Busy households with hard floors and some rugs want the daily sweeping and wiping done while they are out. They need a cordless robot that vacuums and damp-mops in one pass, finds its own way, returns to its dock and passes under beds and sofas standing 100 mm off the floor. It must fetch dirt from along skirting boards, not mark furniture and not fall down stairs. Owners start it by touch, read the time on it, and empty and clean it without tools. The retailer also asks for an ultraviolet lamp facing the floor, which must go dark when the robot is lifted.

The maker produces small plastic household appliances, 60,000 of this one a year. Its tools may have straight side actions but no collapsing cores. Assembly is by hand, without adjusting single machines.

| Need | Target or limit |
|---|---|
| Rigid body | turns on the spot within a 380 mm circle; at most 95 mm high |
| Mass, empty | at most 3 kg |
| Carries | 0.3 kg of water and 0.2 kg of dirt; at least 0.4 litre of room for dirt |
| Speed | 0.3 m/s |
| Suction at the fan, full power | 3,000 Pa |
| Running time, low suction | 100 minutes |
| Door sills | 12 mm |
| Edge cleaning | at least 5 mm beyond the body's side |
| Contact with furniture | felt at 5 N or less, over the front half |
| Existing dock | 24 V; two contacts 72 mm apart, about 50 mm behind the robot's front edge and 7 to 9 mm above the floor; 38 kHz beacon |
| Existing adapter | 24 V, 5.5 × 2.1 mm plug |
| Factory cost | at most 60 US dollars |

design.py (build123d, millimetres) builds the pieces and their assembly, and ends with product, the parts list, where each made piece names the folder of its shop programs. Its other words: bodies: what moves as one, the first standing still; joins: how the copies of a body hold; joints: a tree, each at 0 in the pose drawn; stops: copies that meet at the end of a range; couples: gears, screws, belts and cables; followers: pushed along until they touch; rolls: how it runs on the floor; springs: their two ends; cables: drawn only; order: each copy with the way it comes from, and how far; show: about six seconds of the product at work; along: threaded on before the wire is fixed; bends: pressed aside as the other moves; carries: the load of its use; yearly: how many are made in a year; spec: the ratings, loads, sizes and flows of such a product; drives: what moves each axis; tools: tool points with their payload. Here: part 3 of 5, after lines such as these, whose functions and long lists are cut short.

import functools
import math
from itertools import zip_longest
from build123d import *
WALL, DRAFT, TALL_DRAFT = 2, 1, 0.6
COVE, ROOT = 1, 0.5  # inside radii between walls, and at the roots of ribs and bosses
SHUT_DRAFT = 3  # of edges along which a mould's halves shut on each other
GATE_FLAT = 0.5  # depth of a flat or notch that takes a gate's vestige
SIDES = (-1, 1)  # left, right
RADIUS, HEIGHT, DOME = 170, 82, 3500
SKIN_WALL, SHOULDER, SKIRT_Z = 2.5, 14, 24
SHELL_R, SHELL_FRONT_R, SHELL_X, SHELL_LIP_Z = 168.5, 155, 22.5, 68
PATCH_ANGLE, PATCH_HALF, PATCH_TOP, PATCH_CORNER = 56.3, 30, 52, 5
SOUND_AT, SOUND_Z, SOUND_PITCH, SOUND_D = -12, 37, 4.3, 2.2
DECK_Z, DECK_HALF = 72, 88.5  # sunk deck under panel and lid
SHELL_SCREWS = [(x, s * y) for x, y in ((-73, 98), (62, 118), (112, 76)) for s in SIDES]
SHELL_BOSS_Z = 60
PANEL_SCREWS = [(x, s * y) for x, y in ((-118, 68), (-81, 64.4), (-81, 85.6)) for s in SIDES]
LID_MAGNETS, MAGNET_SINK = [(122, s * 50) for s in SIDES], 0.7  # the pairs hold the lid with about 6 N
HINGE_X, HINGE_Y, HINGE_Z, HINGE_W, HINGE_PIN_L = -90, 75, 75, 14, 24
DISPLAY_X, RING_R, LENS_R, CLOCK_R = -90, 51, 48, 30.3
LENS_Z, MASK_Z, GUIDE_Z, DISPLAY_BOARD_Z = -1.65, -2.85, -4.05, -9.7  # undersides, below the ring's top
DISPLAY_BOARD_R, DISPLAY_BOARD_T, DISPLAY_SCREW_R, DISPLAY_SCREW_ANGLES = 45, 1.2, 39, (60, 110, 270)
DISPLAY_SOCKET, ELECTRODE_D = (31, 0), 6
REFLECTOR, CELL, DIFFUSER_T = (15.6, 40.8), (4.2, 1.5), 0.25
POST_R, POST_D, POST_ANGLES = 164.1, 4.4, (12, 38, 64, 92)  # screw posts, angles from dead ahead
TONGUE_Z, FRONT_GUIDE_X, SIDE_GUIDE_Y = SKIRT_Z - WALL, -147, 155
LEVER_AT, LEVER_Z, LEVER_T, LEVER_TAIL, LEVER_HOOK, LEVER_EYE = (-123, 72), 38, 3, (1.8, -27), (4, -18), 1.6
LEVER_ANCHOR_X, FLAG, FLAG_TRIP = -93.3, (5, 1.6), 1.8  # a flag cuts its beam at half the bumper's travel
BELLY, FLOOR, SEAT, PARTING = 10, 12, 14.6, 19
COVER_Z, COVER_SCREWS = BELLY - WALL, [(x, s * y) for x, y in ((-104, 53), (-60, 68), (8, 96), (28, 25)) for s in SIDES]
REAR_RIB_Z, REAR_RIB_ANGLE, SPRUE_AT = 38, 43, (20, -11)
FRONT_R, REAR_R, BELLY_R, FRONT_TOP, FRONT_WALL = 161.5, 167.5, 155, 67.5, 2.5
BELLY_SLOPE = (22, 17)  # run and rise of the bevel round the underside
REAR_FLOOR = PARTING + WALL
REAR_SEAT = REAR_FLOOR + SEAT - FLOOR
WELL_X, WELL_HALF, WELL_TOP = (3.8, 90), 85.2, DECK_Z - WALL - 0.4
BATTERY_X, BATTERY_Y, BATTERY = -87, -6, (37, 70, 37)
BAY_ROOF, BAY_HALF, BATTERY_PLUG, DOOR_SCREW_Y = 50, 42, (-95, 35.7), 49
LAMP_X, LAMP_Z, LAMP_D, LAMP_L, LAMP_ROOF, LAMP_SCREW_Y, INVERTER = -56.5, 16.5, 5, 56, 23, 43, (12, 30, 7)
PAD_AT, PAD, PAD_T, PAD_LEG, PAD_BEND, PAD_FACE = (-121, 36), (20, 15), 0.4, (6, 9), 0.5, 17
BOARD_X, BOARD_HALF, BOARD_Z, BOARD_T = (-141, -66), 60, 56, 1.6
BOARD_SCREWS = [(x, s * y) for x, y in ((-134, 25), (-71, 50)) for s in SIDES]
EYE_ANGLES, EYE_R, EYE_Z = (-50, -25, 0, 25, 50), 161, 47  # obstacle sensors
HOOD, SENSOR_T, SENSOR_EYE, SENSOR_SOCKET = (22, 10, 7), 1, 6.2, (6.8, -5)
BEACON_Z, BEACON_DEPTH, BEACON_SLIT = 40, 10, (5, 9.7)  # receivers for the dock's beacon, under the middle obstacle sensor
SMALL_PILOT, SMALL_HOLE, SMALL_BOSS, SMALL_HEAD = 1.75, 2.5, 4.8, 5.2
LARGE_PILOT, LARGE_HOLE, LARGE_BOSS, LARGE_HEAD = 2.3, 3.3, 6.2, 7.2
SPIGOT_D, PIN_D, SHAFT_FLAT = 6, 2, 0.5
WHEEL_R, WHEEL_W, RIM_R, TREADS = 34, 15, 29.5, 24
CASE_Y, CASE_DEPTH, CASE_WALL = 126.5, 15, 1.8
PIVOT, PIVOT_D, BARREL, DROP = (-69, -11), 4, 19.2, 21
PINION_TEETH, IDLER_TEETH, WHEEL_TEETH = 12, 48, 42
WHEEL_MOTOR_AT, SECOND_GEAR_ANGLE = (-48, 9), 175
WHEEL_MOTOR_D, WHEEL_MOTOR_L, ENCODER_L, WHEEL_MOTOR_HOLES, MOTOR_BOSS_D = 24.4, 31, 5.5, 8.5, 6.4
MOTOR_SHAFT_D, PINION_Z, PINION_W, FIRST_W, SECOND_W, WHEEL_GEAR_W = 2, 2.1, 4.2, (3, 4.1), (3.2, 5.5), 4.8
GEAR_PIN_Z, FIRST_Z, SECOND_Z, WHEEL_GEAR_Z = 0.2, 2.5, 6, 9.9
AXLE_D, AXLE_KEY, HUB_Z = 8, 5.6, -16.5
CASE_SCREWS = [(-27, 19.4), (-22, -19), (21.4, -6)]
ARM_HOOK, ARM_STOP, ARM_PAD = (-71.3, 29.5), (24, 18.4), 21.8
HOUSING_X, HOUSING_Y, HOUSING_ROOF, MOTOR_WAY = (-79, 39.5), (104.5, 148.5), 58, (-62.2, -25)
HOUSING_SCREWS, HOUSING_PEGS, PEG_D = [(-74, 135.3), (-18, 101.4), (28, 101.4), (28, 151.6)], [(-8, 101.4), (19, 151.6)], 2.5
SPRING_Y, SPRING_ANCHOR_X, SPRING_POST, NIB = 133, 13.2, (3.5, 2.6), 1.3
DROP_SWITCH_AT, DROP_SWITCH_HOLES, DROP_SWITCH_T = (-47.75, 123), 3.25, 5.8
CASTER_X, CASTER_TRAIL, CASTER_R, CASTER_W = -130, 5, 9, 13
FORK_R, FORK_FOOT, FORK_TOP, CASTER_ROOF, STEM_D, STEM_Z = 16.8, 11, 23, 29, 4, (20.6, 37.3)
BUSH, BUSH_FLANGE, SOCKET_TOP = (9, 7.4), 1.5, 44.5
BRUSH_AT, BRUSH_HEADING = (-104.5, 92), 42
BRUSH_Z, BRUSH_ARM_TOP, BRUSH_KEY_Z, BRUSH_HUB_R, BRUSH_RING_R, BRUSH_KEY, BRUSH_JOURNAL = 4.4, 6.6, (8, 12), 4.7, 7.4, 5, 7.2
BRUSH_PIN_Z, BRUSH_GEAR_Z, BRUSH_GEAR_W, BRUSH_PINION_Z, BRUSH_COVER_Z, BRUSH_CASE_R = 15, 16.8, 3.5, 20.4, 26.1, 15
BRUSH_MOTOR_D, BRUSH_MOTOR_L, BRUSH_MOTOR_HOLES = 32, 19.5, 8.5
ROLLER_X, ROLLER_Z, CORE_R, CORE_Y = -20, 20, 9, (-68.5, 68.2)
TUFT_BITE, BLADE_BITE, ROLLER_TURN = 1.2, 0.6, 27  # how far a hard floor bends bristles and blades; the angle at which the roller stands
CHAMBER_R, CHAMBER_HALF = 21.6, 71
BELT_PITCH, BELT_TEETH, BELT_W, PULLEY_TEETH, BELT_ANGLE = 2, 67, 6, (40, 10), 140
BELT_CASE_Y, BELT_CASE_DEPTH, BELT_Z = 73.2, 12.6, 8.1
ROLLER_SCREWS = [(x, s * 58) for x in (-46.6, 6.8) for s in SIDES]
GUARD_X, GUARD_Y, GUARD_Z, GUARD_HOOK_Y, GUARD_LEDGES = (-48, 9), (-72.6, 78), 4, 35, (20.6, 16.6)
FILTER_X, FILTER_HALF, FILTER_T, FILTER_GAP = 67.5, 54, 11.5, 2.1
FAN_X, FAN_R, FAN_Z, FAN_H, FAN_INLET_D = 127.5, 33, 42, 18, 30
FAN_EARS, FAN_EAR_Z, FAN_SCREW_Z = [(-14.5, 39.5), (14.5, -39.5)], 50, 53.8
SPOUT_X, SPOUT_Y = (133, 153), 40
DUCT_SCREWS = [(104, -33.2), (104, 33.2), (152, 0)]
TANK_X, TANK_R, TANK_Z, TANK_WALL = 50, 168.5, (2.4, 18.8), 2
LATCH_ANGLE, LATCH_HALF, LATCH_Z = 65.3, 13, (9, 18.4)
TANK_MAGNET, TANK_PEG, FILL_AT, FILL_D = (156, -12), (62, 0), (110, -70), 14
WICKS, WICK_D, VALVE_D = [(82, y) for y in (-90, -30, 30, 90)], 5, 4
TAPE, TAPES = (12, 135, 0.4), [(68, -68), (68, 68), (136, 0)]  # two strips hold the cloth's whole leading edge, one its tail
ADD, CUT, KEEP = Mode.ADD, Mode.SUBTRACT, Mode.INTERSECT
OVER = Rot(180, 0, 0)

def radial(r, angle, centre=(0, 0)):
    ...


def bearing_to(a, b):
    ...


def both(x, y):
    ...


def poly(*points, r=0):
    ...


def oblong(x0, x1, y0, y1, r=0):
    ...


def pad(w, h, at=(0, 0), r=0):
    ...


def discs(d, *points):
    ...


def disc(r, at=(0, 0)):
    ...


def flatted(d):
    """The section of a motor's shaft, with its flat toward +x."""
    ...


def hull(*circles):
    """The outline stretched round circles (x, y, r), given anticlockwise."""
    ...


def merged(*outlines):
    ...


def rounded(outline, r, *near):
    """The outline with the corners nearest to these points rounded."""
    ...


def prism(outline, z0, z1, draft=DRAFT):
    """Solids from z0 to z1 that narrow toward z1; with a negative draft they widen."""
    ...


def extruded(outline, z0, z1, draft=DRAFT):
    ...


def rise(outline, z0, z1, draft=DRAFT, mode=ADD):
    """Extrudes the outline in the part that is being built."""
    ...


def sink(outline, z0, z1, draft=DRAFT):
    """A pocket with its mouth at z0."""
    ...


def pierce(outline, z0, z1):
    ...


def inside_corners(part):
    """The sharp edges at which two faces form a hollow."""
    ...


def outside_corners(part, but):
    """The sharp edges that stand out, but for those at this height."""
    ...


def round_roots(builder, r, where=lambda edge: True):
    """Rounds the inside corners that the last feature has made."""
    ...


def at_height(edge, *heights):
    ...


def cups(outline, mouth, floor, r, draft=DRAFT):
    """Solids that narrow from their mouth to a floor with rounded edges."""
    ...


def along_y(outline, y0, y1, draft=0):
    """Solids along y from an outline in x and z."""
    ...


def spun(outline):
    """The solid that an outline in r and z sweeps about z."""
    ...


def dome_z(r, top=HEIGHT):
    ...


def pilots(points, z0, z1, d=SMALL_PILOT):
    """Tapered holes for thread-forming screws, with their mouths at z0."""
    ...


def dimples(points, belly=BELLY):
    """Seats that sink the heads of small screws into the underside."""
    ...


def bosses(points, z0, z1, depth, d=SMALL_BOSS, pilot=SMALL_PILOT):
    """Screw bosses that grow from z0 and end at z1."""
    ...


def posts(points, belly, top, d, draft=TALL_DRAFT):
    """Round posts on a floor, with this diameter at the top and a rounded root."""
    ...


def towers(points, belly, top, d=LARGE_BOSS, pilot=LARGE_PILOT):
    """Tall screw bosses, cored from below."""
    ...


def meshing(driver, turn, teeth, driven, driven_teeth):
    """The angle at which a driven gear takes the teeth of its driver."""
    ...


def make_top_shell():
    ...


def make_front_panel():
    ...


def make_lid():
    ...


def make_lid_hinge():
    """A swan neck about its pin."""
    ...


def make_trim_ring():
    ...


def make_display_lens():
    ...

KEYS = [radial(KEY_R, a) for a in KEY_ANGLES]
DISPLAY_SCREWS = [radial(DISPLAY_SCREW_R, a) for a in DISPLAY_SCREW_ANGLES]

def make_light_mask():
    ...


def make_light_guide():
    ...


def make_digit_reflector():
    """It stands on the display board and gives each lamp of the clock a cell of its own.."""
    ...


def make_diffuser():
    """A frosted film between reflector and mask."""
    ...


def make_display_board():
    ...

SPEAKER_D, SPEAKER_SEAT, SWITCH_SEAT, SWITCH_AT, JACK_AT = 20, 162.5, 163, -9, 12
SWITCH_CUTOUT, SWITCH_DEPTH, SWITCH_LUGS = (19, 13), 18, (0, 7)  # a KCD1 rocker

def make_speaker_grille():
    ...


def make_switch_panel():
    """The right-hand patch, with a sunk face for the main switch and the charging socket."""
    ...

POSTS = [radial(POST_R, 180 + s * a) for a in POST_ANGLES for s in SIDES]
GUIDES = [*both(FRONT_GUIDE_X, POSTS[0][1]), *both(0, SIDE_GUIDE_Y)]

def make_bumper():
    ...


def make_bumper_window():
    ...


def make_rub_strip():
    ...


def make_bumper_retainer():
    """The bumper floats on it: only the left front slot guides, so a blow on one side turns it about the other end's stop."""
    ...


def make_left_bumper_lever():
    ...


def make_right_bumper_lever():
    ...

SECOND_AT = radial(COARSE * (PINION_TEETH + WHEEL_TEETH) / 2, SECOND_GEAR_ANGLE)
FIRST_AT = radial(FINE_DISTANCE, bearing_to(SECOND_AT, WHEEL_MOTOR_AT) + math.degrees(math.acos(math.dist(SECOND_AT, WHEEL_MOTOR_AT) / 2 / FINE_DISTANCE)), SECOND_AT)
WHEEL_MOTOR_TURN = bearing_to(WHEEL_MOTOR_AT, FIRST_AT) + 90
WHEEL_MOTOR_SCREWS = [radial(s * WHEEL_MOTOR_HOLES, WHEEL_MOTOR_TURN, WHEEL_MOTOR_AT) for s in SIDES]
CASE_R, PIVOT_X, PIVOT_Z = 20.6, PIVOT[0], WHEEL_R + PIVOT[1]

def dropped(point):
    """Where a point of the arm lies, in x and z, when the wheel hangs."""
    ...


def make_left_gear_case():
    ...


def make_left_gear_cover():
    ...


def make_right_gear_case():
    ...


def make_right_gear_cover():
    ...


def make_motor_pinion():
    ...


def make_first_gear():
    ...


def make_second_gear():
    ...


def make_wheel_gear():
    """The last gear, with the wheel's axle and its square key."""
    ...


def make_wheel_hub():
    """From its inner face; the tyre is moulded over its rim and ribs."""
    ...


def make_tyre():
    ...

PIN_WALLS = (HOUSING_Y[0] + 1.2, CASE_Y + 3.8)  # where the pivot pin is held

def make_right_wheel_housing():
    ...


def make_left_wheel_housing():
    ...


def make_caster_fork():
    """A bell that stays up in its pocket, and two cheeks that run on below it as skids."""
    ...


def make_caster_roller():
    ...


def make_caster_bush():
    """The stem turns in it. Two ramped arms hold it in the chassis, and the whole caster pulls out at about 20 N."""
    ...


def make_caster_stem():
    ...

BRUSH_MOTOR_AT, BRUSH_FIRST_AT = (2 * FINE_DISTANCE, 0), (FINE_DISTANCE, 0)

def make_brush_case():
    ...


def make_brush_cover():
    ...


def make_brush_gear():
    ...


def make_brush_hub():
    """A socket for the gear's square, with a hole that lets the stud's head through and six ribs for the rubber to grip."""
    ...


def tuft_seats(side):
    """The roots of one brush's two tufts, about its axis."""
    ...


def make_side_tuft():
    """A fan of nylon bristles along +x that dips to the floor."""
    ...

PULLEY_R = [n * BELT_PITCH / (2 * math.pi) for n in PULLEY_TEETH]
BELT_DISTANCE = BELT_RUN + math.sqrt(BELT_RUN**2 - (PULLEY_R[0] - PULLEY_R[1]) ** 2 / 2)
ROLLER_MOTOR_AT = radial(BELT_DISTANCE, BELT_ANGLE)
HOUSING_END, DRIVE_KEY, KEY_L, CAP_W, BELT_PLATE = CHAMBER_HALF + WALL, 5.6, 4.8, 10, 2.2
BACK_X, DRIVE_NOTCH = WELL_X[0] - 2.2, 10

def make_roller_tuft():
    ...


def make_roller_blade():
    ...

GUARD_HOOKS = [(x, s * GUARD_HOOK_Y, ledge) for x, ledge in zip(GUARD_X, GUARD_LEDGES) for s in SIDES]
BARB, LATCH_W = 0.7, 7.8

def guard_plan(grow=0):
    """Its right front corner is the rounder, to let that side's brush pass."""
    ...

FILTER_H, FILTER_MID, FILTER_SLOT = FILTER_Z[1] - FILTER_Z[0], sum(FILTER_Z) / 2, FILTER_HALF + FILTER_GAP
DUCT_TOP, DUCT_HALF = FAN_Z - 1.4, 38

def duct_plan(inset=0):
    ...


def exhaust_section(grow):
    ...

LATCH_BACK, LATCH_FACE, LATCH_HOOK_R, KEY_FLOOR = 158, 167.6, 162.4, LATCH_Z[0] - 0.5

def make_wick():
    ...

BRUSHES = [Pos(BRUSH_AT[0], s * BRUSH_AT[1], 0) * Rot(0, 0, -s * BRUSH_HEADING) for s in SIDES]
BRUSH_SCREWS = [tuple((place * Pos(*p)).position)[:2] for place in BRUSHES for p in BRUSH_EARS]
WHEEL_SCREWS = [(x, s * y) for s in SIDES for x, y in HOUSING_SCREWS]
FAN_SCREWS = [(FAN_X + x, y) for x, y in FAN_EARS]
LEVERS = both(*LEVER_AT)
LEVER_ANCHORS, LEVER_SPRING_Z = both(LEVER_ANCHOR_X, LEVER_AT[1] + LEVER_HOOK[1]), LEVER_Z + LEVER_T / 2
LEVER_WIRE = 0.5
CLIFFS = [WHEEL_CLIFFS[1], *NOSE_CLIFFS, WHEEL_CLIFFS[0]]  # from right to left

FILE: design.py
RECESS_X, SKID_Z = TANK_X - 1, TONGUE_Z - 0.1
LEDGE_Z = dropped(ARM_STOP)[1] - 2.5


def chassis_plan(front=FRONT_R, rear=REAR_R, x=SHELL_X):
    return merged(disc(front), disc(rear) & oblong(x, 200, -200, 200))


def belly_cone(inset):
    run, up = BELLY_SLOPE
    return spun(poly((0, BELLY + inset), (BELLY_R - inset / 3, BELLY + inset), (BELLY_R - inset / 3 + run, BELLY + inset + up), (BELLY_R + run, HEIGHT), (0, HEIGHT)))


def bay_plan(grow=0):
    return pad(BATTERY[0] + 1.6 + 2 * grow, 2 * (BAY_HALF + grow), (BATTERY_X, 0), 2 + grow)


def door_plan(grow=0):
    return merged(bay_plan(grow), hull(*[(BATTERY_X, s * DOOR_SCREW_Y, 5 + grow) for s in SIDES]))


def lamp_plan(grow=0):
    return hull(*[(LAMP_X, s * LAMP_SCREW_Y, 5.3 + grow) for s in SIDES])


def wheel_opening(side, grow=0):
    x, y = HOUSING_X[1] - WALL, HOUSING_Y
    points = [(-63 - grow, y[0] + WALL - grow), (x + grow, y[0] + WALL - grow), (x + grow, CASE_Y - 0.4 + grow), (24 + grow, CASE_Y - 0.4 + grow), (24 + grow, y[1] - WALL + grow), (-48, y[1] - WALL + grow), (-63 - grow, 138 + grow)]
    return poly(*[(px, side * py) for px, py in points])


def roller_opening(grow=0):
    mouth = oblong(ROLLER_X - CHAMBER_R - grow, BACK_X + grow, -HOUSING_END + 0.4, CHAMBER_HALF + grow)
    belt = oblong(ROLLER_X - 25.5 - grow, ROLLER_X + 17 + grow, -BELT_CASE_Y - BELT_CASE_DEPTH - 4.4 - grow, -HOUSING_END + 0.5)
    return merged(mouth, belt, pad(CAP_W + 12 + 2 * grow, 10 + 2 * grow, (ROLLER_X, CHAMBER_HALF)))


def pad_seats(grow=0):
    return [pad(PAD[0] + 4 + 2 * grow, PAD[1] + 2 + 2 * grow, p, 1.5) for p in both(*PAD_AT)]


def cliff_seats(grow, r):
    return [place * pad(HOOD[0] + 2 * grow, HOOD[1] + 2 * grow, r=r) for place in CLIFFS]

def make_chassis():
    at_angle = lambda a, outline: Rot(0, 0, 180 + a) * outline
    with BuildPart() as room:
        rise(chassis_plan(FRONT_R - FRONT_WALL, REAR_R - FRONT_WALL, SHELL_X + WALL), FLOOR, SKIRT_Z + 1, -TALL_DRAFT)
        add(belly_cone(WALL), mode=KEEP)
        rise(oblong(RECESS_X - WALL, 200, -200, 200), BELLY, REAR_FLOOR, DRAFT, CUT)
        fillet(outside_corners(room.part, SKIRT_Z + 1), COVE)
    with BuildPart() as wall:  # the front wall behind the bumper, open at its posts and sensors
        rise(disc(FRONT_R), PARTING, FRONT_TOP, TALL_DRAFT)
        rise(disc(FRONT_R) & oblong(SHELL_X + 1, 200, -200, 200), PARTING, SEAT - 0.3, -TALL_DRAFT)
        rise(disc(FRONT_R - FRONT_WALL), FLOOR, FRONT_TOP, -TALL_DRAFT, CUT)
        rise(oblong(-200, SHELL_X + 10, -200, 200), FLOOR, HEIGHT, DRAFT, KEEP)
    with BuildPart() as well:
        rise(oblong(WELL_X[0] - 2.3, WELL_X[1] + 2.3, -WELL_HALF - 2.3, WELL_HALF + 2.3, 7), FLOOR - 1, WELL_TOP, TALL_DRAFT)
        rise(oblong(WELL_X[0], WELL_X[1], -WELL_HALF, WELL_HALF, 4.7), FLOOR - 1, WELL_TOP, -TALL_DRAFT, CUT)
        rise(pad(20, 2 * HOUSING_END + 0.3, (0, 0)), SEAT, HEIGHT, -TALL_DRAFT, CUT)
        rise(pad(20, 2 * DUCT_HALF + 0.3, (WELL_X[1], 0)), REAR_SEAT, HEIGHT, -TALL_DRAFT, CUT)
    with BuildPart() as chassis:
        rise(chassis_plan(), PARTING, BELLY)
        rise(chassis_plan(), PARTING, SKIRT_Z, TALL_DRAFT)
        add(room.part, mode=CUT)
        add(well.part)
        round_roots(chassis, COVE)
        sink(oblong(RECESS_X, 200, -200, 200), BELLY, PARTING)  # recess for the tank
        round_roots(chassis, COVE)
        # the outsides of the pockets that open downward
        add(cups(disc(FORK_R + 2.9, (CASTER_X, 0)), FLOOR, CASTER_ROOF + WALL, COVE + WALL) + prism(pad(BUSH[0] + 3.4, BUSH[1] + 3.4, (CASTER_X, 0), 1.5), SOCKET_TOP, CASTER_ROOF, -TALL_DRAFT))
        round_roots(chassis, COVE)
        add(cups(bay_plan(WALL), FLOOR, BAY_ROOF + WALL, COVE + WALL, TALL_DRAFT) + prism([door_plan(1.8), lamp_plan(1.8)], FLOOR, SEAT + WALL))
        round_roots(chassis, COVE)
        rise(pad(14.2, 2 * LAMP_SCREW_Y - 6.6, (LAMP_X, 0), 3), FLOOR, LAMP_ROOF + WALL)
        # ribs
        rise((disc(REAR_R - 2.1) - disc(REAR_R - 4)) & poly((0, 0), radial(300, -REAR_RIB_ANGLE), radial(300, REAR_RIB_ANGLE)), REAR_FLOOR, REAR_RIB_Z, TALL_DRAFT)  # backs the shell's tail
        for z, r in ((REAR_FLOOR, COVE), (SKIRT_Z, ROOT)):
            fillet(ShapeList(edge for edge in inside_corners(chassis.part) if at_height(edge, z)).sort_by(SortBy.LENGTH)[-1], r)
        rise([oblong(14, RECESS_X - 1, y - 0.7, y + 0.7) for y in (-50, 0, 50)], FLOOR, REAR_FLOOR)
        round_roots(chassis, ROOT)
        rise([oblong(WELL_X[1] + 1, math.sqrt((REAR_R - 3.2) ** 2 - y * y), y - 0.8, y + 0.8) for y in (-62, 62)] + [oblong(x - 0.8, x + 0.8, *sorted((s * (WELL_HALF + 1), s * 128))) for x in (54, 80) for s in SIDES], REAR_FLOOR, REAR_RIB_Z - 7)
        round_roots(chassis, ROOT)
        add(wall.part)
        front_slots = [oblong(-170, -150, *sorted((s * 23.5, s * 40.5))) for s in SIDES]
        side_slots = [oblong(-15, 15, *sorted((s * 157, s * 170))) for s in SIDES]
        post_slots = [at_angle(s * a, oblong(157, 170, *sorted((-s * 6.5, s * aft)))) for a, aft in zip(POST_ANGLES[1:3], (11, 7.5)) for s in SIDES]
        rise(front_slots + side_slots + post_slots, PARTING + 0.6, HEIGHT, -DRAFT, CUT)
        for a in EYE_ANGLES:
            sill = (EYE_Z if a else BEACON_Z) - HOOD[1] / 2
            rise(at_angle(a, oblong(150, 170, -HOOD[0] / 2 - 0.2, HOOD[0] / 2 + 0.2)), sill, HEIGHT, -DRAFT, CUT)
            rise(at_angle(a, oblong(155.4 if a else 151.6, FRONT_R - 1.4, -0.9, 0.9)), FLOOR - 1, sill, TALL_DRAFT)
            round_roots(chassis, ROOT)
        for (x, y), s in zip(GUIDES, SIDES * 2):  # the bumper's guide posts, with the skids on which its tongues rest
            skids = [oblong(-200, x + 1, *sorted((y + t * 3.6, y + t * 5))) & disc(FRONT_R - 1) for t in SIDES] if x else [pad(20, 1.4, (x, y + s))]
            outline = merged(disc(SPIGOT_D / 2 + 1, (x, y)), *skids)
            rise(outline.fillet_2d(COVE, outline.vertices().sort_by_distance((x, y, 0))[:4]), SKID_Z, FLOOR - 1, -DRAFT)
            round_roots(chassis, ROOT, lambda edge: (edge @ 0.5).Z < PARTING and abs((edge @ 0.5).Y) < SIDE_GUIDE_Y + 0.4)
        # rims that modules stand on
        rise([wheel_opening(s, WALL) for s in SIDES] + [roller_opening(WALL)], FLOOR - 1, SEAT)
        rise([oblong(23, HOUSING_X[1] - 2.3, *sorted((s * CASE_Y, s * (CASE_Y + 4)))) for s in SIDES], FLOOR, LEDGE_Z)
        pegs = [p for peg in HOUSING_PEGS for p in both(*peg)]  # they locate the wheel housings
        rise(discs(PEG_D + 1.1, *pegs), FLOOR - 1, SEAT)
        rise(discs(PEG_D, *pegs), SEAT, SEAT + 4, 5)
        rise([pad(5, 1.6, p) for p in both(MOTOR_WAY[0] + 2.55, PIN_WALLS[0] - 0.3)], SEAT, PIVOT_Z - 3, SHUT_DRAFT)  # they back the wheel housings against the springs
        rise(duct_plan(), REAR_FLOOR, REAR_SEAT)
        rise(duct_plan(WALL), REAR_FLOOR, REAR_SEAT, -DRAFT, CUT)
        rise(cliff_seats(1.35, 2), FLOOR - 1, SEAT)
        rise(cliff_seats(0.05, 0.8), FLOOR, SEAT, -DRAFT, CUT)
        rise(discs(14, *both(*BRUSH_AT)), FLOOR, SEAT)
        bosses(both(BATTERY_X, DOOR_SCREW_Y) + both(LAMP_X, LAMP_SCREW_Y), SEAT + 1, SEAT + 7, 7)
        rise(discs(SMALL_HEAD + 7.4, *COVER_SCREWS), FLOOR, SEAT)
        bosses(COVER_SCREWS, SEAT, SEAT + 4, 7)
        sink(discs(SMALL_HEAD + 3.7, *COVER_SCREWS), BELLY, SEAT - WALL)
        rise([*pad_seats(), disc(3, SPRUE_AT)], BELLY, COVER_Z)  # they locate the bottom cover
        sink(pad_seats(-3.4), FLOOR, BELLY)
        # wells for the top shell's screws
        for points, belly in ((SHELL_SCREWS[:2], BELLY), (SHELL_SCREWS[2:], PARTING)):
            posts(points, belly, SHELL_BOSS_Z + 1.5, LARGE_HEAD + 2.8)
            rise(discs(LARGE_HEAD - 0.6, *points), SHELL_BOSS_Z - WALL, belly, -TALL_DRAFT, CUT)
        rise(discs(LARGE_BOSS + 0.3, *SHELL_SCREWS), SHELL_BOSS_Z, SHELL_BOSS_Z + 1.5, -5, CUT)
        pierce(discs(LARGE_HOLE, *SHELL_SCREWS), SHELL_BOSS_Z - WALL, SHELL_BOSS_Z)
        towers(BOARD_SCREWS, BELLY, BOARD_Z)
        towers(LEVER_ANCHORS, BELLY, LEVER_SPRING_Z - LEVER_WIRE / 2, SMALL_BOSS, SMALL_PILOT)  # a screw in each clamps the loop of a lever's spring
        posts(FAN_SCREWS, PARTING, FAN_EAR_Z, LARGE_BOSS + 2.2)
        towers(FAN_SCREWS, PARTING, FAN_SCREW_Z)  # they pass through the fan's grommets, so its screws seat on them
        rise(discs(SPIGOT_D + 2, *GUIDES), SKID_Z, TONGUE_Z)
        posts(LEVERS, BELLY, LEVER_Z, SPIGOT_D + 2)
        for points, shoulder, spigot in ((GUIDES, TONGUE_Z, WALL), (LEVERS, LEVER_Z, LEVER_T)):
            rise(discs(SPIGOT_D, *points), shoulder, shoulder + spigot + 0.3, 0)
            pilots(points, shoulder + spigot + 0.3, shoulder + spigot - 10, LARGE_PILOT)
        rise(discs(SPIGOT_D - 2, *LEVERS), LEVER_Z + LEVER_T - 11.5, BELLY, -TALL_DRAFT, CUT)
        # the pockets of caster, battery and lamp
        add(cups(disc(FORK_R + 0.9, (CASTER_X, 0)), BELLY, CASTER_ROOF, COVE) + cups(bay_plan(), BELLY, BAY_ROOF, COVE, TALL_DRAFT), mode=CUT)
        rise([pad(5.6, 1.2, (BATTERY_X + s * (BATTERY[0] / 2 - 1.4), BATTERY_Y + BATTERY[1] / 2 + 1.4), 0.55) for s in SIDES], SEAT + 1, BAY_ROOF + 0.1, -TALL_DRAFT)  # they keep the pack off its lead
        round_roots(chassis, ROOT)
        add(cups([door_plan(), lamp_plan()], BELLY, SEAT, ROOT, TALL_DRAFT), mode=CUT)
        sink([pad(2 * GATE_FLAT, 6, (plan().bounding_box().max.X, 0)) for plan in (door_plan, lamp_plan)], BELLY, FLOOR)  # notches for the gates of door and guard
        add(cups(pad(10.4, 2 * LAMP_SCREW_Y - 10.2, (LAMP_X, 0), 1.5), SEAT - ROOT, LAMP_ROOF, COVE), mode=CUT)
        pierce(pad(13.4, 11, BATTERY_PLUG, 0.6), BAY_ROOF - COVE, BAY_ROOF + WALL)  # the pack's JST VH socket on the main board is reached from the bay
        rise(pad(BUSH[0] + 0.1, BUSH[1] + 0.06, (CASTER_X, 0)), SOCKET_TOP, CASTER_ROOF, -TALL_DRAFT, CUT)
        pierce(discs(4, *both(LAMP_X, LAMP_L / 2 + 6)), LAMP_ROOF, LAMP_ROOF + WALL)
        dimples(BRUSH_SCREWS + WHEEL_SCREWS + ROLLER_SCREWS)
        dimples(DUCT_SCREWS, PARTING)
        rise(disc(4.6, TANK_MAGNET), PARTING + 1, PARTING + 4.4)
        pierce(disc(3.05, TANK_MAGNET), PARTING, PARTING + 3)
        # openings in the floor
        rise([wheel_opening(s) for s in SIDES] + [roller_opening()], BELLY, LEDGE_Z + 1, -DRAFT, CUT)
        pierce(discs(11, *both(*BRUSH_AT)), BELLY, SEAT)
        for x, y, ledge in GUARD_HOOKS:  # ledges for the guard's latches
            latch_way = lambda out, back, half: oblong(*sorted((x + math.copysign(out, x), x - math.copysign(back, x))), y - half, y + half)
            rise(latch_way(1.9, 5.6, 5.9), FLOOR, SEAT)
            rise(latch_way(1.85, 3.9, 5.85), SEAT, ledge)
            rise(latch_way(0.15, 2.3, 4.3), ledge, BELLY, -DRAFT, CUT)
        sink([pad(1.2, PAD_LEG[0] + 0.4, (PAD_AT[0] + t * (PAD[0] - PAD_T) / 2, s * PAD_AT[1])) for s in SIDES for t in SIDES], COVER_Z, FLOOR)
        pierce(cliff_seats(-1.2, 1), BELLY, FLOOR)
        pierce(disc(SPIGOT_D / 2 + 0.15, TANK_PEG), PARTING, REAR_FLOOR)
        pierce([Rot(0, 0, s * LATCH_ANGLE) * oblong(LATCH_HOOK_R - 3, LATCH_HOOK_R + 0.1, *sorted((s * 2.8, s * (LATCH_HALF - 1.8)))) for s in SIDES], PARTING, REAR_FLOOR)
        add(spun(poly((BELLY_R, BELLY), (RADIUS, BELLY), (RADIUS, PARTING), (BELLY_R + (PARTING - BELLY) * BELLY_SLOPE[0] / BELLY_SLOPE[1], PARTING))), mode=CUT)
    return chassis.part


def make_bottom_cover():
    """It hides the modules' screws, and its bevelled front rides over thresholds."""
    waist, front = HOUSING_Y[0] + 1.5, PIVOT_X + 5
    plan = rounded(merged(oblong(-200, front, -200, 200), oblong(front, RECESS_X - 1, -waist, waist)), 5, *both(RECESS_X, waist), *both(front, waist))
    latch_ways = [pad(2 * BARB + 1, 9, (x, y)) for x, y, _ in GUARD_HOOKS[2:]]
    with BuildPart() as cover:
        add(spun(poly((0, COVER_Z), (BELLY_R - 2.4, COVER_Z), (BELLY_R - 0.05, BELLY - 0.6), (BELLY_R, BELLY), (0, BELLY))))
        rise(plan, BELLY, COVER_Z, DRAFT, KEEP)
        dimples(COVER_SCREWS, COVER_Z)
        openings = [merged(guard_plan(0.6), roller_opening(0.3), lamp_plan(0.3), pad(12, 2 * LAMP_SCREW_Y, (GUARD_X[0] - 2, 0)), *latch_ways),
                    door_plan(0.3), disc(FORK_R + 1.2, (CASTER_X, 0)), disc(3.2, SPRUE_AT), *discs(LARGE_HEAD + 1, *SHELL_SCREWS[:2])]
        pierce(openings + discs(2 * BRUSH_RING_R + 2, *both(*BRUSH_AT)) + pad_seats(0.2) + cliff_seats(-0.8, 1), COVER_Z, BELLY)
    return cover.part


def hatch(plan, screws):
    """A door that lies flush in the underside, with sunk seats for its screws."""
    with BuildPart() as door:
        rise(plan(-0.25), BELLY, FLOOR)
        dimples(screws)
    return door.part


def make_battery_door():
    return hatch(door_plan, both(BATTERY_X, DOOR_SCREW_Y))


def make_battery_pad():
    with BuildPart() as cushion:
        rise(pad(18, 50, r=2), 0, 1.5, 0)
    return cushion.part


def make_lamp_guard():
    with BuildPart() as guard:
        add(hatch(lamp_plan, both(LAMP_X, LAMP_SCREW_Y)))
        rise([pad(8.4, 2.4, p) for p in both(LAMP_X, LAMP_L / 2 - 3)], FLOOR, LAMP_Z)  # saddles for the tube
        add(along_y(disc(LAMP_D / 2 + 0.05, (LAMP_X, LAMP_Z)), -LAMP_L / 2, LAMP_L / 2), mode=CUT)
        pierce([pad(6, 9, (LAMP_X, 11 * (k - 1.5)), 1.5) for k in range(4)], BELLY, FLOOR)
    return guard.part


def make_charging_pad():
    """A plate with two legs that stand in the chassis' slots."""
    half, r = PAD[0] / 2, PAD_BEND
    section = rounded(oblong(-half, half, 0, PAD_LEG[1]), r + PAD_T, (-half, 0), (half, 0)) - rounded(oblong(PAD_T - half, half - PAD_T, PAD_T, 20), r, (-half, 0), (half, 0))
    with BuildPart() as plate:
        add(along_y(section, -PAD[1] / 2, PAD[1] / 2))
        rise(merged(pad(PAD_FACE, PAD[1], r=1), pad(PAD[0] + 2, PAD_LEG[0])), 0, 20, 0, KEEP)
    return plate.part


def make_sensor_hood():
    """From its mouth: one cell for the lamp, one for the receiver."""
    w, h, depth = HOOD
    with BuildPart() as hood:
        rise(pad(w, h, r=0.8), depth, 0, TALL_DRAFT)
        sink([pad(7, h - 2.6, (s * SENSOR_EYE, 0), 1) for s in SIDES], 0, depth, TALL_DRAFT)
        pierce(disc(SMALL_PILOT / 2), depth, 0)
        sink([pad(2.6, 1.6, (0, s * 2.9)) for s in SIDES], 0, depth - 1.2, TALL_DRAFT)
    return hood.part


def make_beacon_hood():
    """From its mouth: two cells whose slits lie off centre, so that each receiver sees 30 degrees to its own side and 10 to the other."""
    w, h, _ = HOOD
    with BuildPart() as hood:
        rise(pad(w, h, r=0.8), BEACON_DEPTH, 0, TALL_DRAFT)
        sink([pad(7.4, h - 2.4, (s * SENSOR_EYE, 0), 0.6) for s in SIDES], BEACON_DEPTH, 1.2, TALL_DRAFT)
        pierce([oblong(*sorted(s * x for x in BEACON_SLIT), -3, 3, 0.5) for s in SIDES], 0, 1.2)
        pilots([(0, 0)], BEACON_DEPTH, 0)
        sink([pad(2.6, 1.6, (0, s * 2.9)) for s in SIDES], 0, BEACON_DEPTH - 1.2, TALL_DRAFT)
    return hood.part


def make_beacon_board():
    return make_sensor_board()


def make_sensor_board():
    with BuildPart() as board:
        rise(pad(*HOOD[:2]), 0, SENSOR_T, 0)
        pierce(disc(SMALL_HOLE / 2), 0, SENSOR_T)
    return board.part


BOARD_OUTLINE = [(BOARD_X[0], -38), (BOARD_X[0] + 18, -BOARD_HALF), (BOARD_X[1], -BOARD_HALF), (BOARD_X[1], BOARD_HALF), (BOARD_X[0] + 18, BOARD_HALF), (BOARD_X[0], 38)]
GATES = both(LEVER_AT[0] + LEVER_TAIL[0] - FLAG[0] / 2 - FLAG_TRIP, LEVER_AT[1] + LEVER_TAIL[1])
# The sockets round the main board's edge: x, y and the way that the mouth faces
SOCKETS = {
    **{name: (BOARD_X[1], y, 0) for name, y in (("roller", -22), ("lamp", -11.5), ("display", 0), ("switch", 22), ("fan", 34))},
    "speaker": (-84, -BOARD_HALF, -90), "charger": (-84, BOARD_HALF, 90), "nose": (BOARD_X[0], -8, 180),
    **{f"{hand} {name}": place for s, hand in zip(SIDES, ("left", "right")) for name, place in (
        ("drop switch", (-118.4, s * BOARD_HALF, s * 90)), ("wheel", (-106.5, s * BOARD_HALF, s * 90)), ("brush", (-94, s * BOARD_HALF, s * 90)), ("pad", (BOARD_X[0], s * 33, 180)),
        ("sensors", (BOARD_X[0] + 9, s * (BOARD_HALF - 11), s * (bearing_to(BOARD_OUTLINE[4], BOARD_OUTLINE[5]) + 270))))},
}


def make_main_board():
    with BuildPart() as board:
        rise(poly(*BOARD_OUTLINE), 0, BOARD_T, 0)
        pierce(discs(3.2, *BOARD_SCREWS), 0, BOARD_T)
    return board.part


# Tension springs. Their lengths run from the wire of one hook to that of the other, and an odd quarter coil sets the hooks at right angles
SUSPENSION_ENDS = (ARM_HOOK[0] - 2.6, SPRING_ANCHOR_X + 2.6)  # each hook is centred on its post
SUSPENSION_SPRING = {"wire": 0.8, "outer": 6, "active_coils": 72.25, "initial_tension": 3, "free_length": 69.2, "fitted_length": round(SUSPENSION_ENDS[1] - SUSPENSION_ENDS[0], 1)}
LEVER_SPRING_ENDS = (LEVER_AT[0] + LEVER_HOOK[0] - 0.2, LEVER_ANCHOR_X + 1.4)  # through the lever's eye and round the screw
LEVER_SPRING = {"wire": LEVER_WIRE, "outer": 5, "active_coils": 22.25, "free_length": 21.5, "fitted_length": round(LEVER_SPRING_ENDS[1] - LEVER_SPRING_ENDS[0], 1)}


def tube(outside, bore, length):
    with BuildPart() as part:
        rise(disc(outside / 2) - disc(bore / 2), 0, length, 0)
    return part.part


def coil(spring):
    """At its fitted length, with the coils between its hooks drawn as a plain tube"""
    wire, r, length = spring["wire"], spring["outer"] / 2, spring["fitted_length"]
    eye, neck = r - wire / 2, 2 * r - 1.5 * wire
    outline = lambda radius, top: merged(disc(radius, (0, eye)), oblong(0, radius, eye, top))
    hook = along_y(outline(r, neck) - outline(r - wire, 2 * r), -wire / 2, wire / 2)[0] & extruded(pad(2 * r - 0.1, 2 * r), 0, 2 * r, 0)
    with BuildPart() as part:
        add(Pos(0, 0, neck) * tube(2 * r, 2 * (r - wire), length - 2 * neck))
        add([hook, Pos(0, 0, length) * Rot(0, 0, 90) * OVER * hook])
    return part.part


def make_suspension_spring():
    return coil(SUSPENSION_SPRING)


def make_lever_spring():
    return coil(LEVER_SPRING)


# Bought parts
def screw(d, length, head_d, head_h, tapping=True, flange=0):
    tip, point = (0.1 * d, 0.8 * d) if tapping else (0.38 * d, 0.12 * d)
    collar = [(flange / 2, 0), (flange / 2, 0.8), (head_d / 2, 0.8)] if flange else [(head_d / 2, 0)]
    with BuildPart() as part:
        with BuildSketch(Plane.XZ):
            Polygon((0, -length), (tip, -length), (d / 2, point - length), (d / 2, 0), *collar, (head_d / 2, 0.55 * head_h), (0.32 * head_d, head_h), (0, head_h), align=None)
        revolve(axis=Axis.Z)
        pierce(merged(pad(0.5 * head_d, 0.12 * head_d), pad(0.12 * head_d, 0.5 * head_d)), head_h, 0.45 * head_h)
    return part.part


def pin(d, length):
    with BuildPart() as part:
        rise(disc(d / 2), 0, length, 0)
        chamfer(part.edges().filter_by(GeomType.CIRCLE), d / 10)
    return part.part


def headed_pin(d, length, head_d, head_h):
    with BuildPart() as part:
        rise(disc(d / 2), 0, length, 0)
        rise(disc(head_d / 2), 0, -head_h, 0)
        chamfer(part.faces().sort_by(Axis.Z)[0].edges(), 0.4)
    return part.part


def bearing_rings(bore, outside):
    step = 0.32 * (outside - bore)
    return tube(bore + step, bore, 5), tube(outside, bore + step + 0.1, 5)


def motor(d, length, boss, shaft, holes, thread, encoder=0):
    """A can that seats on z = 0, with two tapped holes along x and terminals or an encoder board behind."""
    with BuildPart() as can:
        rise(disc(d / 2), 0, -length, 0)
        fillet(can.faces().sort_by(Axis.Z)[-1].edges(), 0.9)
        rise(disc(boss / 2), 0, 1.6, 0)
        if encoder:
            rise(disc(d / 2 - 0.4), -length - 1, -length - 2.2, 0)
            rise([disc(4), *[pad(1, 3, (s * 9, 0)) for s in SIDES]], -length, -length - 1, 0)
            rise([disc(6.5), pad(3, 4, (9.5, 0)), pad(3, 4, (0, 9.5))], -length - 2.2, -length - encoder, 0)  # magnet wheel and Hall sensors
        else:
            rise([disc(boss / 2), *[pad(0.5, 2.8, (s * d / 3, 0)) for s in SIDES]], -length, -length - 3, 0)
        pierce(disc(shaft / 2 + 0.02), 1.6, -4)
        pierce(discs(thread, (-holes, 0), (holes, 0)), 0, -3.6)
    return can.part


def motor_shaft(d, shoulder, length):
    with BuildPart() as shaft:
        rise(disc(d / 2), -3.9, shoulder, 0)
        rise(flatted(d), shoulder, length, 0)
    return shaft.part


def make_fan():
    """The blower's casing about its axis: inlet below, spout toward +y, motor and driver board on top."""
    plan = lambda inset: merged(disc(FAN_R - inset), oblong(SPOUT_X[0] - FAN_X + inset, SPOUT_X[1] - FAN_X - inset, 0, SPOUT_Y - 8))
    with BuildPart() as fan:
        rise(plan(0), FAN_Z, FAN_Z + FAN_H, 0)
        add(Pos(-FAN_X, 0, 0) * along_y(exhaust_section(0), 0, SPOUT_Y)[0])
        rise([hull((0, 0, 11), (*p, 7.5)) - disc(FAN_R - 1) for p in FAN_EARS], FAN_EAR_Z + 1.25, FAN_EAR_Z + 2.75, 0)
        rise(disc(19), FAN_Z + FAN_H, FAN_Z + FAN_H + 4, 0)
        rise(pad(26, 28, r=5), FAN_Z + FAN_H + 4, FAN_Z + FAN_H + 5.2, 0)
        rise([pad(5, 10, (-10, 0)), disc(4)], FAN_Z + FAN_H + 5.2, FAN_Z + FAN_H + 8.6, 0)
        pierce(plan(1.5), FAN_Z + 1.5, FAN_Z + FAN_H - 1.5)
        add(Pos(-FAN_X, 0, 0) * along_y(exhaust_section(-1.5), 0, SPOUT_Y)[0], mode=CUT)
        pierce(disc(FAN_INLET_D / 2), FAN_Z, FAN_Z + 2)
        pierce([disc(1.52), *discs(9, *FAN_EARS)], FAN_Z + 2, FAN_Z + FAN_H + 4)
    return fan.part


def make_impeller():
    top = FAN_Z + FAN_H - 2.3
    with BuildPart() as impeller:
        rise(disc(27), top - 1.2, top, 0)
        rise([Rot(0, 0, 40 * k) * poly((12, 0), (19, -6), (22.5, -14), (23.2, -13.4), (19.8, -5.4), (12.6, 0.8)) for k in range(9)], FAN_Z + 2.3, top - 1.2, 0)
        rise(disc(1.5), top, FAN_Z + FAN_H + 3.8, 0)
    return impeller.part


def make_grommet():
    with BuildPart() as grommet:
        add(tube(12, 6, 4))
        pierce(disc(7) - disc(4.5), 1.25, 2.75)
    return grommet.part


BELT_LEAN = math.asin((PULLEY_R[0] - PULLEY_R[1]) / BELT_DISTANCE)
BELT_STRAIGHT = BELT_DISTANCE * math.cos(BELT_LEAN)
BELT_PHASE = PULLEY_R[0] * math.radians((90 - math.degrees(BELT_LEAN) + BELT_ANGLE) % (360 / PULLEY_TEETH[0]))


def on_belt(s, h):
    """The point s along the loop, clockwise from the top of the large pulley, and h outside the pitch line."""
    (r1, r2), a, run = PULLEY_R, BELT_LEAN, BELT_STRAIGHT
    s %= BELT_TEETH * BELT_PITCH
    if s < run:
        return (r1 + h) * math.sin(a) + s * math.cos(a), (r1 + h) * math.cos(a) - s * math.sin(a)
    if (s := s - run) < r2 * (math.pi - 2 * a):
        return radial(r2 + h, math.degrees(math.pi / 2 - a - s / r2), (BELT_DISTANCE, 0))
    if (s := s - r2 * (math.pi - 2 * a)) < run:
        return BELT_DISTANCE + (r2 + h) * math.sin(a) - s * math.cos(a), -(r2 + h) * math.cos(a) - s * math.sin(a)
    return radial(r1 + h, math.degrees(a - math.pi / 2 - (s - run) / r1))


def make_belt():
    tooth = [(-0.58, 0), (-0.42, 0.42), (-0.18, 0.66), (0.18, 0.66), (0.42, 0.42), (0.58, 0)]
    inside = [on_belt(BELT_PHASE + k * BELT_PITCH + u, -0.25 - depth) for k in range(BELT_TEETH) for u, depth in tooth]
    with BuildPart() as belt:
        rise(hull((0, 0, PULLEY_R[0] + 0.4), (BELT_DISTANCE, 0, PULLEY_R[1] + 0.4)) - poly(*inside), -BELT_W / 2, BELT_W / 2, 0)
    return belt.part


def block(w, h, depth, r=0):
    with BuildPart() as part:
        rise(pad(w, h, r=r), 0, depth, 0)
    return part.part


def make_battery():
    w, length, h = BATTERY
    with BuildPart() as pack:
        add(along_y(pad(w, h, (0, h / 2), 9), -length / 2, length / 2))
    return pack.part


def make_hepa():
    w, h, depth = 2 * FILTER_HALF - 3.5, FILTER_H - 3.5, FILTER_T - 1.6
    folds = [(w * (k / 40 - 0.5), 0.5 + (depth - 1.6) * (k % 2)) for k in range(41)]
    with BuildPart() as pack:
        add(cups(pad(w, h, r=COVE), depth, 0, ROOT, 0))
        pierce(pad(w - 3, h - 3), 0, depth)
        add(along_y(poly(*folds, *[(x, z + 0.9) for x, z in folds[::-1]]), 1 - h / 2, h / 2 - 1))
    return pack.part


def make_vent_valve():
    """It lets air into the tank only at 0.4 kPa, three times the water's head: a dry cloth draws water, a soaked one or none doesn't."""
    r = VALVE_D / 2
    with BuildPart() as valve:
        rise(disc(r), 0, -6, 0)
        add(along_y(poly((-r - 1, 0), (-r - 1, -1.5), (-0.3, -6), (0.3, -6), (r + 1, -1.5), (r + 1, 0)), -r - 1, r + 1), mode=KEEP)
        rise(disc(r + 1.1), 0, 0.6, 0)
        pierce(disc(r - 0.6), 0.6, -3)
    return valve.part


def make_light_gate():
    with BuildPart() as gate:
        rise(pad(10, 6), 0, -9, 0)
        pierce(pad(3.2, 7), -2.5, -9)
    return gate.part


def make_speaker():
    with BuildPart() as speaker:
        with BuildSketch(Plane.XZ):
            Polygon((0, -0.6), (3.6, -1.4), (8.4, -0.5), (8.4, 0), (SPEAKER_D / 2, 0), (SPEAKER_D / 2, -1.2), (7.6, -2.5), (5, -2.5), (5, -4), (0, -4), align=None)
        revolve(axis=Axis.Z)
    return speaker.part


def make_microswitch():
    with BuildPart() as case:
        rise(oblong(-6.4, 6.4, -1.5, 5) - discs(2.1, *[(s * DROP_SWITCH_HOLES, 0) for s in SIDES]), 0, DROP_SWITCH_T, 0)
        rise([pad(0.5, 3.5, (x, -3.25)) for x in (-5.08, 0, 5.08)], 2.3, 3.5, 0)
        pierce([disc(0.65, SWITCH_HINGE), pad(2.5, 2.8, (-1.5, 3.6))], 1.2, 4.6)
    return case.part


SWITCH_HINGE, SWITCH_LIFT = (-5.4, 5.3), 12.5


def make_microswitch_lever():
    with BuildPart() as lever:
        rise(Pos(*SWITCH_HINGE) * Rot(0, 0, SWITCH_LIFT) * merged(disc(0.6), oblong(0, 10.8, -0.15, 0.15)), 1.3, 4.5, 0)
        rise(oblong(-2.2, -0.8, 4, 6.05), 2.1, 3.7, 0)  # the plunger, which follows the lever
    return lever.part


def make_switch_housing():
    w, h = SWITCH_CUTOUT
    with BuildPart() as housing:
        rise(pad(w + 2, h + 2, r=1), 0, 2, 0)
        rise(pad(w - 0.1, h - 0.3), 0, 6.5 - SWITCH_DEPTH, 0)
        add(along_y([poly((s * (w / 2 - 0.1), -1.5), (s * (w / 2 + 0.65), -2), (s * (w / 2 - 0.1), -7.8)) for s in SIDES], -2.5, 2.5))  # snap wedges
        rise([pad(0.8, 4.8, (x, 0)) for x in SWITCH_LUGS], 6.5 - SWITCH_DEPTH, -SWITCH_DEPTH, 0)
        pierce(pad(15.6, 10.4), -5, 2)
        add(along_y(disc(0.65, (0, 0.75)), -5.85, 5.85), mode=CUT)
    return housing.part


def make_switch_rocker():
    face = disc(7.6) & poly((0, 1.8), (-7.6, 3.3), (-7.6, -3), (7.6, -3), (7.6, 3.3))
    with BuildPart() as rocker:
        add(along_y(Pos(0, 0.75) * Rot(0, 0, 11) * face, -5.05, 5.05) + along_y(disc(0.6, (0, 0.75)), -5.8, 5.8))
    return rocker.part


def make_jack():
    with BuildPart() as jack:
        rise(disc(5), 0, 2, 0)
        rise(disc(4), 0, -8, 0)
        rise(disc(3.25), -8, -13, 0)
        pierce(disc(2.85) - disc(1), 2, -7)
    return jack.part


def make_jack_nut():
    with BuildPart() as nut:
        rise(poly(*[radial(7.5, 60 * k) for k in range(6)]) - disc(4), 0, 4, 0)
    return nut.part


# Places
DISPLAY = Pos(DISPLAY_X, 0, dome_z(DISPLAY_X)) * Rot(0, math.degrees(math.asin(DISPLAY_X / DOME)), 0)
BELT = Pos(ROLLER_X, -BELT_CASE_Y, ROLLER_Z) * Rot(90, 0, 0)
ROLLER = Pos(ROLLER_X, 0, ROLLER_Z) * Rot(0, -ROLLER_TURN, 0)
ROLLER_MOTOR = BELT * Pos(*ROLLER_MOTOR_AT) * Rot(0, 0, BELT_ANGLE + 90)
IDLE_END = Pos(ROLLER_X, CORE_Y[1], ROLLER_Z) * Rot(-90, 0, 0)
ARMS = [Pos(0, s * CASE_Y, WHEEL_R) * Rot(90, 0, 0) for s in SIDES]
PATCHES = [Rot(0, 0, s * PATCH_ANGLE) for s in SIDES]
OUTWARD = Plane((EYE_R, 0, 0), (0, 1, 0), (-1, 0, 0)).location
BEACON = Rot(0, 0, 180) * Pos(0, 0, BEACON_Z) * OUTWARD
SENSORS = [Rot(0, 0, 180 + a) * Pos(0, 0, EYE_Z if a else BEACON_Z + HOOD[1]) * OUTWARD for a in EYE_ANGLES] + [Pos(0, 0, FLOOR) * place for place in CLIFFS]
DROP_SWITCHES = [Pos(DROP_SWITCH_AT[0], s * DROP_SWITCH_AT[1], HOUSING_ROOF + WALL + DROP_SWITCH_T * (s < 0)) * Rot(0, 0, 90 * s) * Rot(180 * (s < 0), 0, 0) for s in SIDES]
BRUSH_TURNS = (0, -115)
BRUSH_HUBS = [Pos(BRUSH_AT[0], s * BRUSH_AT[1]) * Rot(0, 0, turn) for s, turn in zip(SIDES, BRUSH_TURNS)]
SIDE_TUFTS = [hub * seat for s, hub in zip(SIDES, BRUSH_HUBS) for seat in tuft_seats(s)]
BRUSH_MOTORS = [box * Pos(*BRUSH_MOTOR_AT, BRUSH_COVER_Z + WALL) * Rot(0, 0, 90) * OVER for box in BRUSHES]
BRUSH_SHAFT_L = BRUSH_COVER_Z + WALL - BRUSH_PINION_Z
SECOND_TURN = meshing((0, 0), 0, WHEEL_TEETH, SECOND_AT, PINION_TEETH)
FIRST_TURN = meshing(SECOND_AT, SECOND_TURN, IDLER_TEETH, FIRST_AT, PINION_TEETH)
PINION_TURN = meshing(FIRST_AT, FIRST_TURN, IDLER_TEETH, WHEEL_MOTOR_AT, PINION_TEETH)
BRUSH_FIRST_TURNS = [meshing((0, 0), turn + s * BRUSH_HEADING, IDLER_TEETH, BRUSH_FIRST_AT, PINION_TEETH) for s, turn in zip(SIDES, BRUSH_TURNS)]
BRUSH_PINION_TURNS = [meshing(BRUSH_FIRST_AT, turn, IDLER_TEETH, BRUSH_MOTOR_AT, PINION_TEETH) for turn in BRUSH_FIRST_TURNS]
MOTOR_PULLEY_TURN = BELT_ANGLE + bearing_to((BELT_DISTANCE, 0), on_belt(BELT_PHASE + BELT_PITCH * math.ceil(BELT_STRAIGHT / BELT_PITCH + 1), 0))

def on_arms(at, z, turn=0, flip=False):
    """The same place on the left and the right arm."""
    return [arm * Pos(*at, -s * z) * Rot(0, 0, turn) * Rot(180 * ((s > 0) != flip), 0, 0) for s, arm in zip(SIDES, ARMS)]


def upright(x, y=0, z=0):
    """A flat piece stood across the robot, its thickness toward +x."""
    return Pos(x, y, z) * Plane.YZ.location


def on_bin(x, way, offset):
    """A flat piece on the bin's front (way -1) or back (1) wall, which leans with its draft."""
    return Pos(x, 0, REAR_FLOOR) * Rot(0, way * DRAFT, 0) * upright(offset, 0, -REAR_FLOOR)


def from_below(points, z):
    return [Pos(*p, z) * OVER for p in points]


def across(x, y, z, length):
    """A pin along y, centred on this point."""
    return Pos(x, y + length / 2, z) * Rot(90, 0, 0)


if __name__ == "__main__":
    small, large, flanged = screw(2.2, 6.5, 4.2, 1.8), screw(2.9, 9.5, 5.5, 2.4), screw(2.9, 9.5, 5.5, 2.4, flange=9)
    wide_flanged = screw(2.9, 9.5, 5.5, 2.4, flange=12)
    m2, m25, m3 = screw(2, 5, 4, 1.6, False), screw(2.5, 5, 5, 2.1, False), screw(3, 5, 5.6, 2.4, False)
    pin_12, pin_16, pivot_pin, magnet = pin(PIN_D, 12), pin(PIN_D, 16), pin(PIVOT_D, 28), pin(6, 3)
    inner_686, outer_686 = bearing_rings(6, 13)
    inner_688, outer_688 = bearing_rings(8, 16)
    wheel_motor, wheel_shaft = motor(WHEEL_MOTOR_D, WHEEL_MOTOR_L, MOTOR_BOSS_D, MOTOR_SHAFT_D, WHEEL_MOTOR_HOLES, 3, ENCODER_L), motor_shaft(MOTOR_SHAFT_D, PINION_Z, PINION_Z + PINION_W)
    brush_motor, brush_shaft = motor(BRUSH_MOTOR_D, BRUSH_MOTOR_L, MOTOR_BOSS_D, MOTOR_SHAFT_D, BRUSH_MOTOR_HOLES, 2), motor_shaft(MOTOR_SHAFT_D, BRUSH_SHAFT_L - PINION_W, BRUSH_SHAFT_L)
    pinion, first_gear, second_gear, wheel_gear = make_motor_pinion(), make_first_gear(), make_second_gear(), make_wheel_gear()
    hub, tyre, bush, suspension_spring = make_wheel_hub(), make_tyre(), tube(12, AXLE_D, 8), make_suspension_spring()
    brush_case, brush_cover, brush_gear, brush_hub, side_tuft = make_brush_case(), make_brush_cover(), make_brush_gear(), make_brush_hub(), make_side_tuft()
    hood, sensor_board, roller_tuft, blade, hinge = make_sensor_hood(), make_sensor_board(), make_roller_tuft(), make_roller_blade(), make_lid_hinge()
    microswitch, microswitch_lever, light_gate, lever_spring = make_microswitch(), make_microswitch_lever(), make_light_gate(), make_lever_spring()
    charging_pad, grommet, wick, tape = make_charging_pad(), make_grommet(), make_wick(), block(*TAPE)
    electrode = pin(ELECTRODE_D, GUIDE_Z - DISPLAY_BOARD_Z - DISPLAY_BOARD_T)
    assembly = Compound(children=[
        Location() * make_chassis(),  # Chassis-1
        Location() * make_top_shell(),  # Top shell-1
        *[p * large for p in from_below(SHELL_SCREWS, SHELL_BOSS_Z - WALL)],  # Shell screw
        Location() * make_front_panel(),  # Front panel-1
        *[p * small for p in from_below(PANEL_SCREWS, DECK_Z - WALL)],  # Panel screw
        Location() * make_lid(),  # Lid-1
        *[Pos(HINGE_X, s * HINGE_Y, HINGE_Z) * Rot(90, 0, 0) * hinge for s in SIDES],  # Lid hinge
        *[across(HINGE_X, s * HINGE_Y, HINGE_Z, HINGE_PIN_L) * pin(PIN_D, HINGE_PIN_L) for s in SIDES],  # Hinge pin
        *[Pos(*p, z) * magnet for z in (DECK_Z + 0.1, DECK_Z - MAGNET_SINK - 3) for p in LID_MAGNETS],  # Lid magnet
        DISPLAY * make_trim_ring(),  # Trim ring-1
        DISPLAY * make_display_lens(),  # Display lens-1
        DISPLAY * make_light_mask(),  # Light mask-1
        DISPLAY * make_light_guide(),  # Light guide-1
        DISPLAY * Pos(0, 0, MASK_Z - DIFFUSER_T) * make_diffuser(),  # Diffuser-1
        DISPLAY * make_digit_reflector(),  # Digit reflector-1
        DISPLAY * Pos(0, 0, DISPLAY_BOARD_Z) * make_display_board(),  # Display board-1
        *[DISPLAY * Pos(*p, DISPLAY_BOARD_Z + DISPLAY_BOARD_T) * electrode for p in KEYS],  # Touch electrode
        *[DISPLAY * p * small for p in from_below(DISPLAY_SCREWS, DISPLAY_BOARD_Z)],  # Display screw
        PATCHES[0] * make_speaker_grille(),  # Speaker grille-1
        PATCHES[0] * upright(SPEAKER_SEAT, SOUND_AT, SOUND_Z) * make_speaker(),  # Speaker-1
        PATCHES[1] * make_switch_panel(),  # Switch panel-1
        PATCHES[1] * upright(SWITCH_SEAT, SWITCH_AT, SOUND_Z) * make_switch_housing(),  # Main switch-1
        PATCHES[1] * upright(SWITCH_SEAT, SWITCH_AT, SOUND_Z) * make_switch_rocker(),  # Main switch rocker-1
        PATCHES[1] * upright(SWITCH_SEAT, JACK_AT, SOUND_Z) * make_jack(),  # Charging socket-1
        PATCHES[1] * upright(SWITCH_SEAT - 5.6, JACK_AT, SOUND_Z) * make_jack_nut(),  # Socket nut-1
        Location() * make_bumper(),  # Bumper-1
        Location() * make_bumper_window(),  # Bumper window-1
        Location() * make_rub_strip(),  # Rub strip-1
        Location() * make_bumper_retainer(),  # Bumper retainer-1
        *[p * small for p in from_below(POSTS, TONGUE_Z)],  # Retainer screw
        *[Pos(*p, SKIRT_Z + 0.3) * wide_flanged for p in GUIDES],  # Guide screw
        Pos(*LEVERS[0], LEVER_Z) * make_left_bumper_lever(),  # Left bumper lever-1
        Pos(*LEVERS[1], LEVER_Z) * make_right_bumper_lever(),  # Right bumper lever-1
        *[Pos(*p, LEVER_Z + LEVER_T + 0.3) * flanged for p in LEVERS],  # Lever screw
        *[Pos(LEVER_SPRING_ENDS[0], y, LEVER_SPRING_Z) * Rot(0, 90, 0) * lever_spring for _, y in LEVER_ANCHORS],  # Lever spring
        *[Pos(*p, LEVER_SPRING_Z + LEVER_WIRE / 2) * small for p in LEVER_ANCHORS],  # Spring screw
        Pos(0, 0, BOARD_Z) * make_main_board(),  # Main board-1
        *[Pos(*p, BOARD_Z + BOARD_T) * large for p in BOARD_SCREWS],  # Board screw
        *[Pos(*p, BOARD_Z) * Rot(0, 0, 90) * light_gate for p in GATES],  # Light gate
        *[p * hood for p in SENSORS],  # Sensor hood
        *[p * Pos(0, 0, HOOD[2]) * sensor_board for p in SENSORS],  # Sensor board
        *[p * Pos(0, 0, HOOD[2] + SENSOR_T) * small for p in SENSORS],  # Sensor screw
        BEACON * make_beacon_hood(),  # Beacon hood-1
        BEACON * Pos(0, 0, BEACON_DEPTH) * make_beacon_board(),  # Beacon board-1
        BEACON * Pos(0, 0, BEACON_DEPTH + SENSOR_T) * small,  # Beacon screw-1
        Pos(BATTERY_X, BATTERY_Y, FLOOR) * make_battery(),  # Battery-1
        Pos(BATTERY_X, BATTERY_Y, BAY_ROOF - 1.5) * make_battery_pad(),  # Battery pad-1
        Location() * make_bottom_cover(),  # Bottom cover-1
        *[p * small for p in from_below(COVER_SCREWS, SEAT - 2 * WALL)],  # Cover screw
        Location() * make_battery_door(),  # Battery door-1
        *[p * small for p in from_below(both(BATTERY_X, DOOR_SCREW_Y), SEAT - WALL)],  # Door screw
        Location() * make_lamp_guard(),  # Lamp guard-1
        across(LAMP_X, 0, LAMP_Z, LAMP_L) * pin(LAMP_D, LAMP_L),  # UV lamp-1
        *[p * small for p in from_below(both(LAMP_X, LAMP_SCREW_Y), SEAT - WALL)],  # Lamp screw
        Pos(LAMP_X, 0, LAMP_ROOF + WALL) * block(*INVERTER, 1),  # Lamp inverter-1
        *[Pos(*p, COVER_Z - PAD_T) * charging_pad for p in both(*PAD_AT)],  # Charging pad
        Pos(CASTER_X, 0) * make_caster_fork(),  # Caster fork-1
        Pos(CASTER_X, 0) * make_caster_stem(),  # Caster stem-1
        Pos(CASTER_X, 0) * make_caster_bush(),  # Caster bush-1
        across(CASTER_X + CASTER_TRAIL, 0, CASTER_R, 0) * make_caster_roller(),  # Caster roller-1
        across(CASTER_X + CASTER_TRAIL, 0, CASTER_R, 20) * pin(PIN_D, 20),  # Caster axle-1
        Location() * make_left_wheel_housing(),  # Left wheel housing-1
        Location() * make_right_wheel_housing(),  # Right wheel housing-1
        *[p * small for p in from_below(WHEEL_SCREWS, SEAT - WALL)],  # Housing screw
        ARMS[0] * make_left_gear_case(),  # Left gear case-1
        ARMS[1] * make_right_gear_case(),  # Right gear case-1
        ARMS[0] * make_left_gear_cover(),  # Left gear cover-1
        ARMS[1] * make_right_gear_cover(),  # Right gear cover-1
        *[p * small for at in CASE_SCREWS for p in on_arms(at, CASE_DEPTH + WALL)],  # Gear cover screw
        *[p * pivot_pin for p in on_arms(PIVOT, -22.2)],  # Pivot pin
        *[p * bush for p in on_arms((0, 0), -6)],  # Wheel bush
        *[p * wheel_motor for p in on_arms(WHEEL_MOTOR_AT, 0, WHEEL_MOTOR_TURN)],  # Wheel motor
        *[p * wheel_shaft for p in on_arms(WHEEL_MOTOR_AT, 0, PINION_TURN)],  # Wheel motor shaft
        *[p * m3 for at in WHEEL_MOTOR_SCREWS for p in on_arms(at, WALL)],  # Wheel motor screw
        *[p * pinion for p in on_arms(WHEEL_MOTOR_AT, PINION_Z, PINION_TURN)],  # Motor pinion
        *[p * first_gear for p in on_arms(FIRST_AT, FIRST_Z, FIRST_TURN)],  # First gear
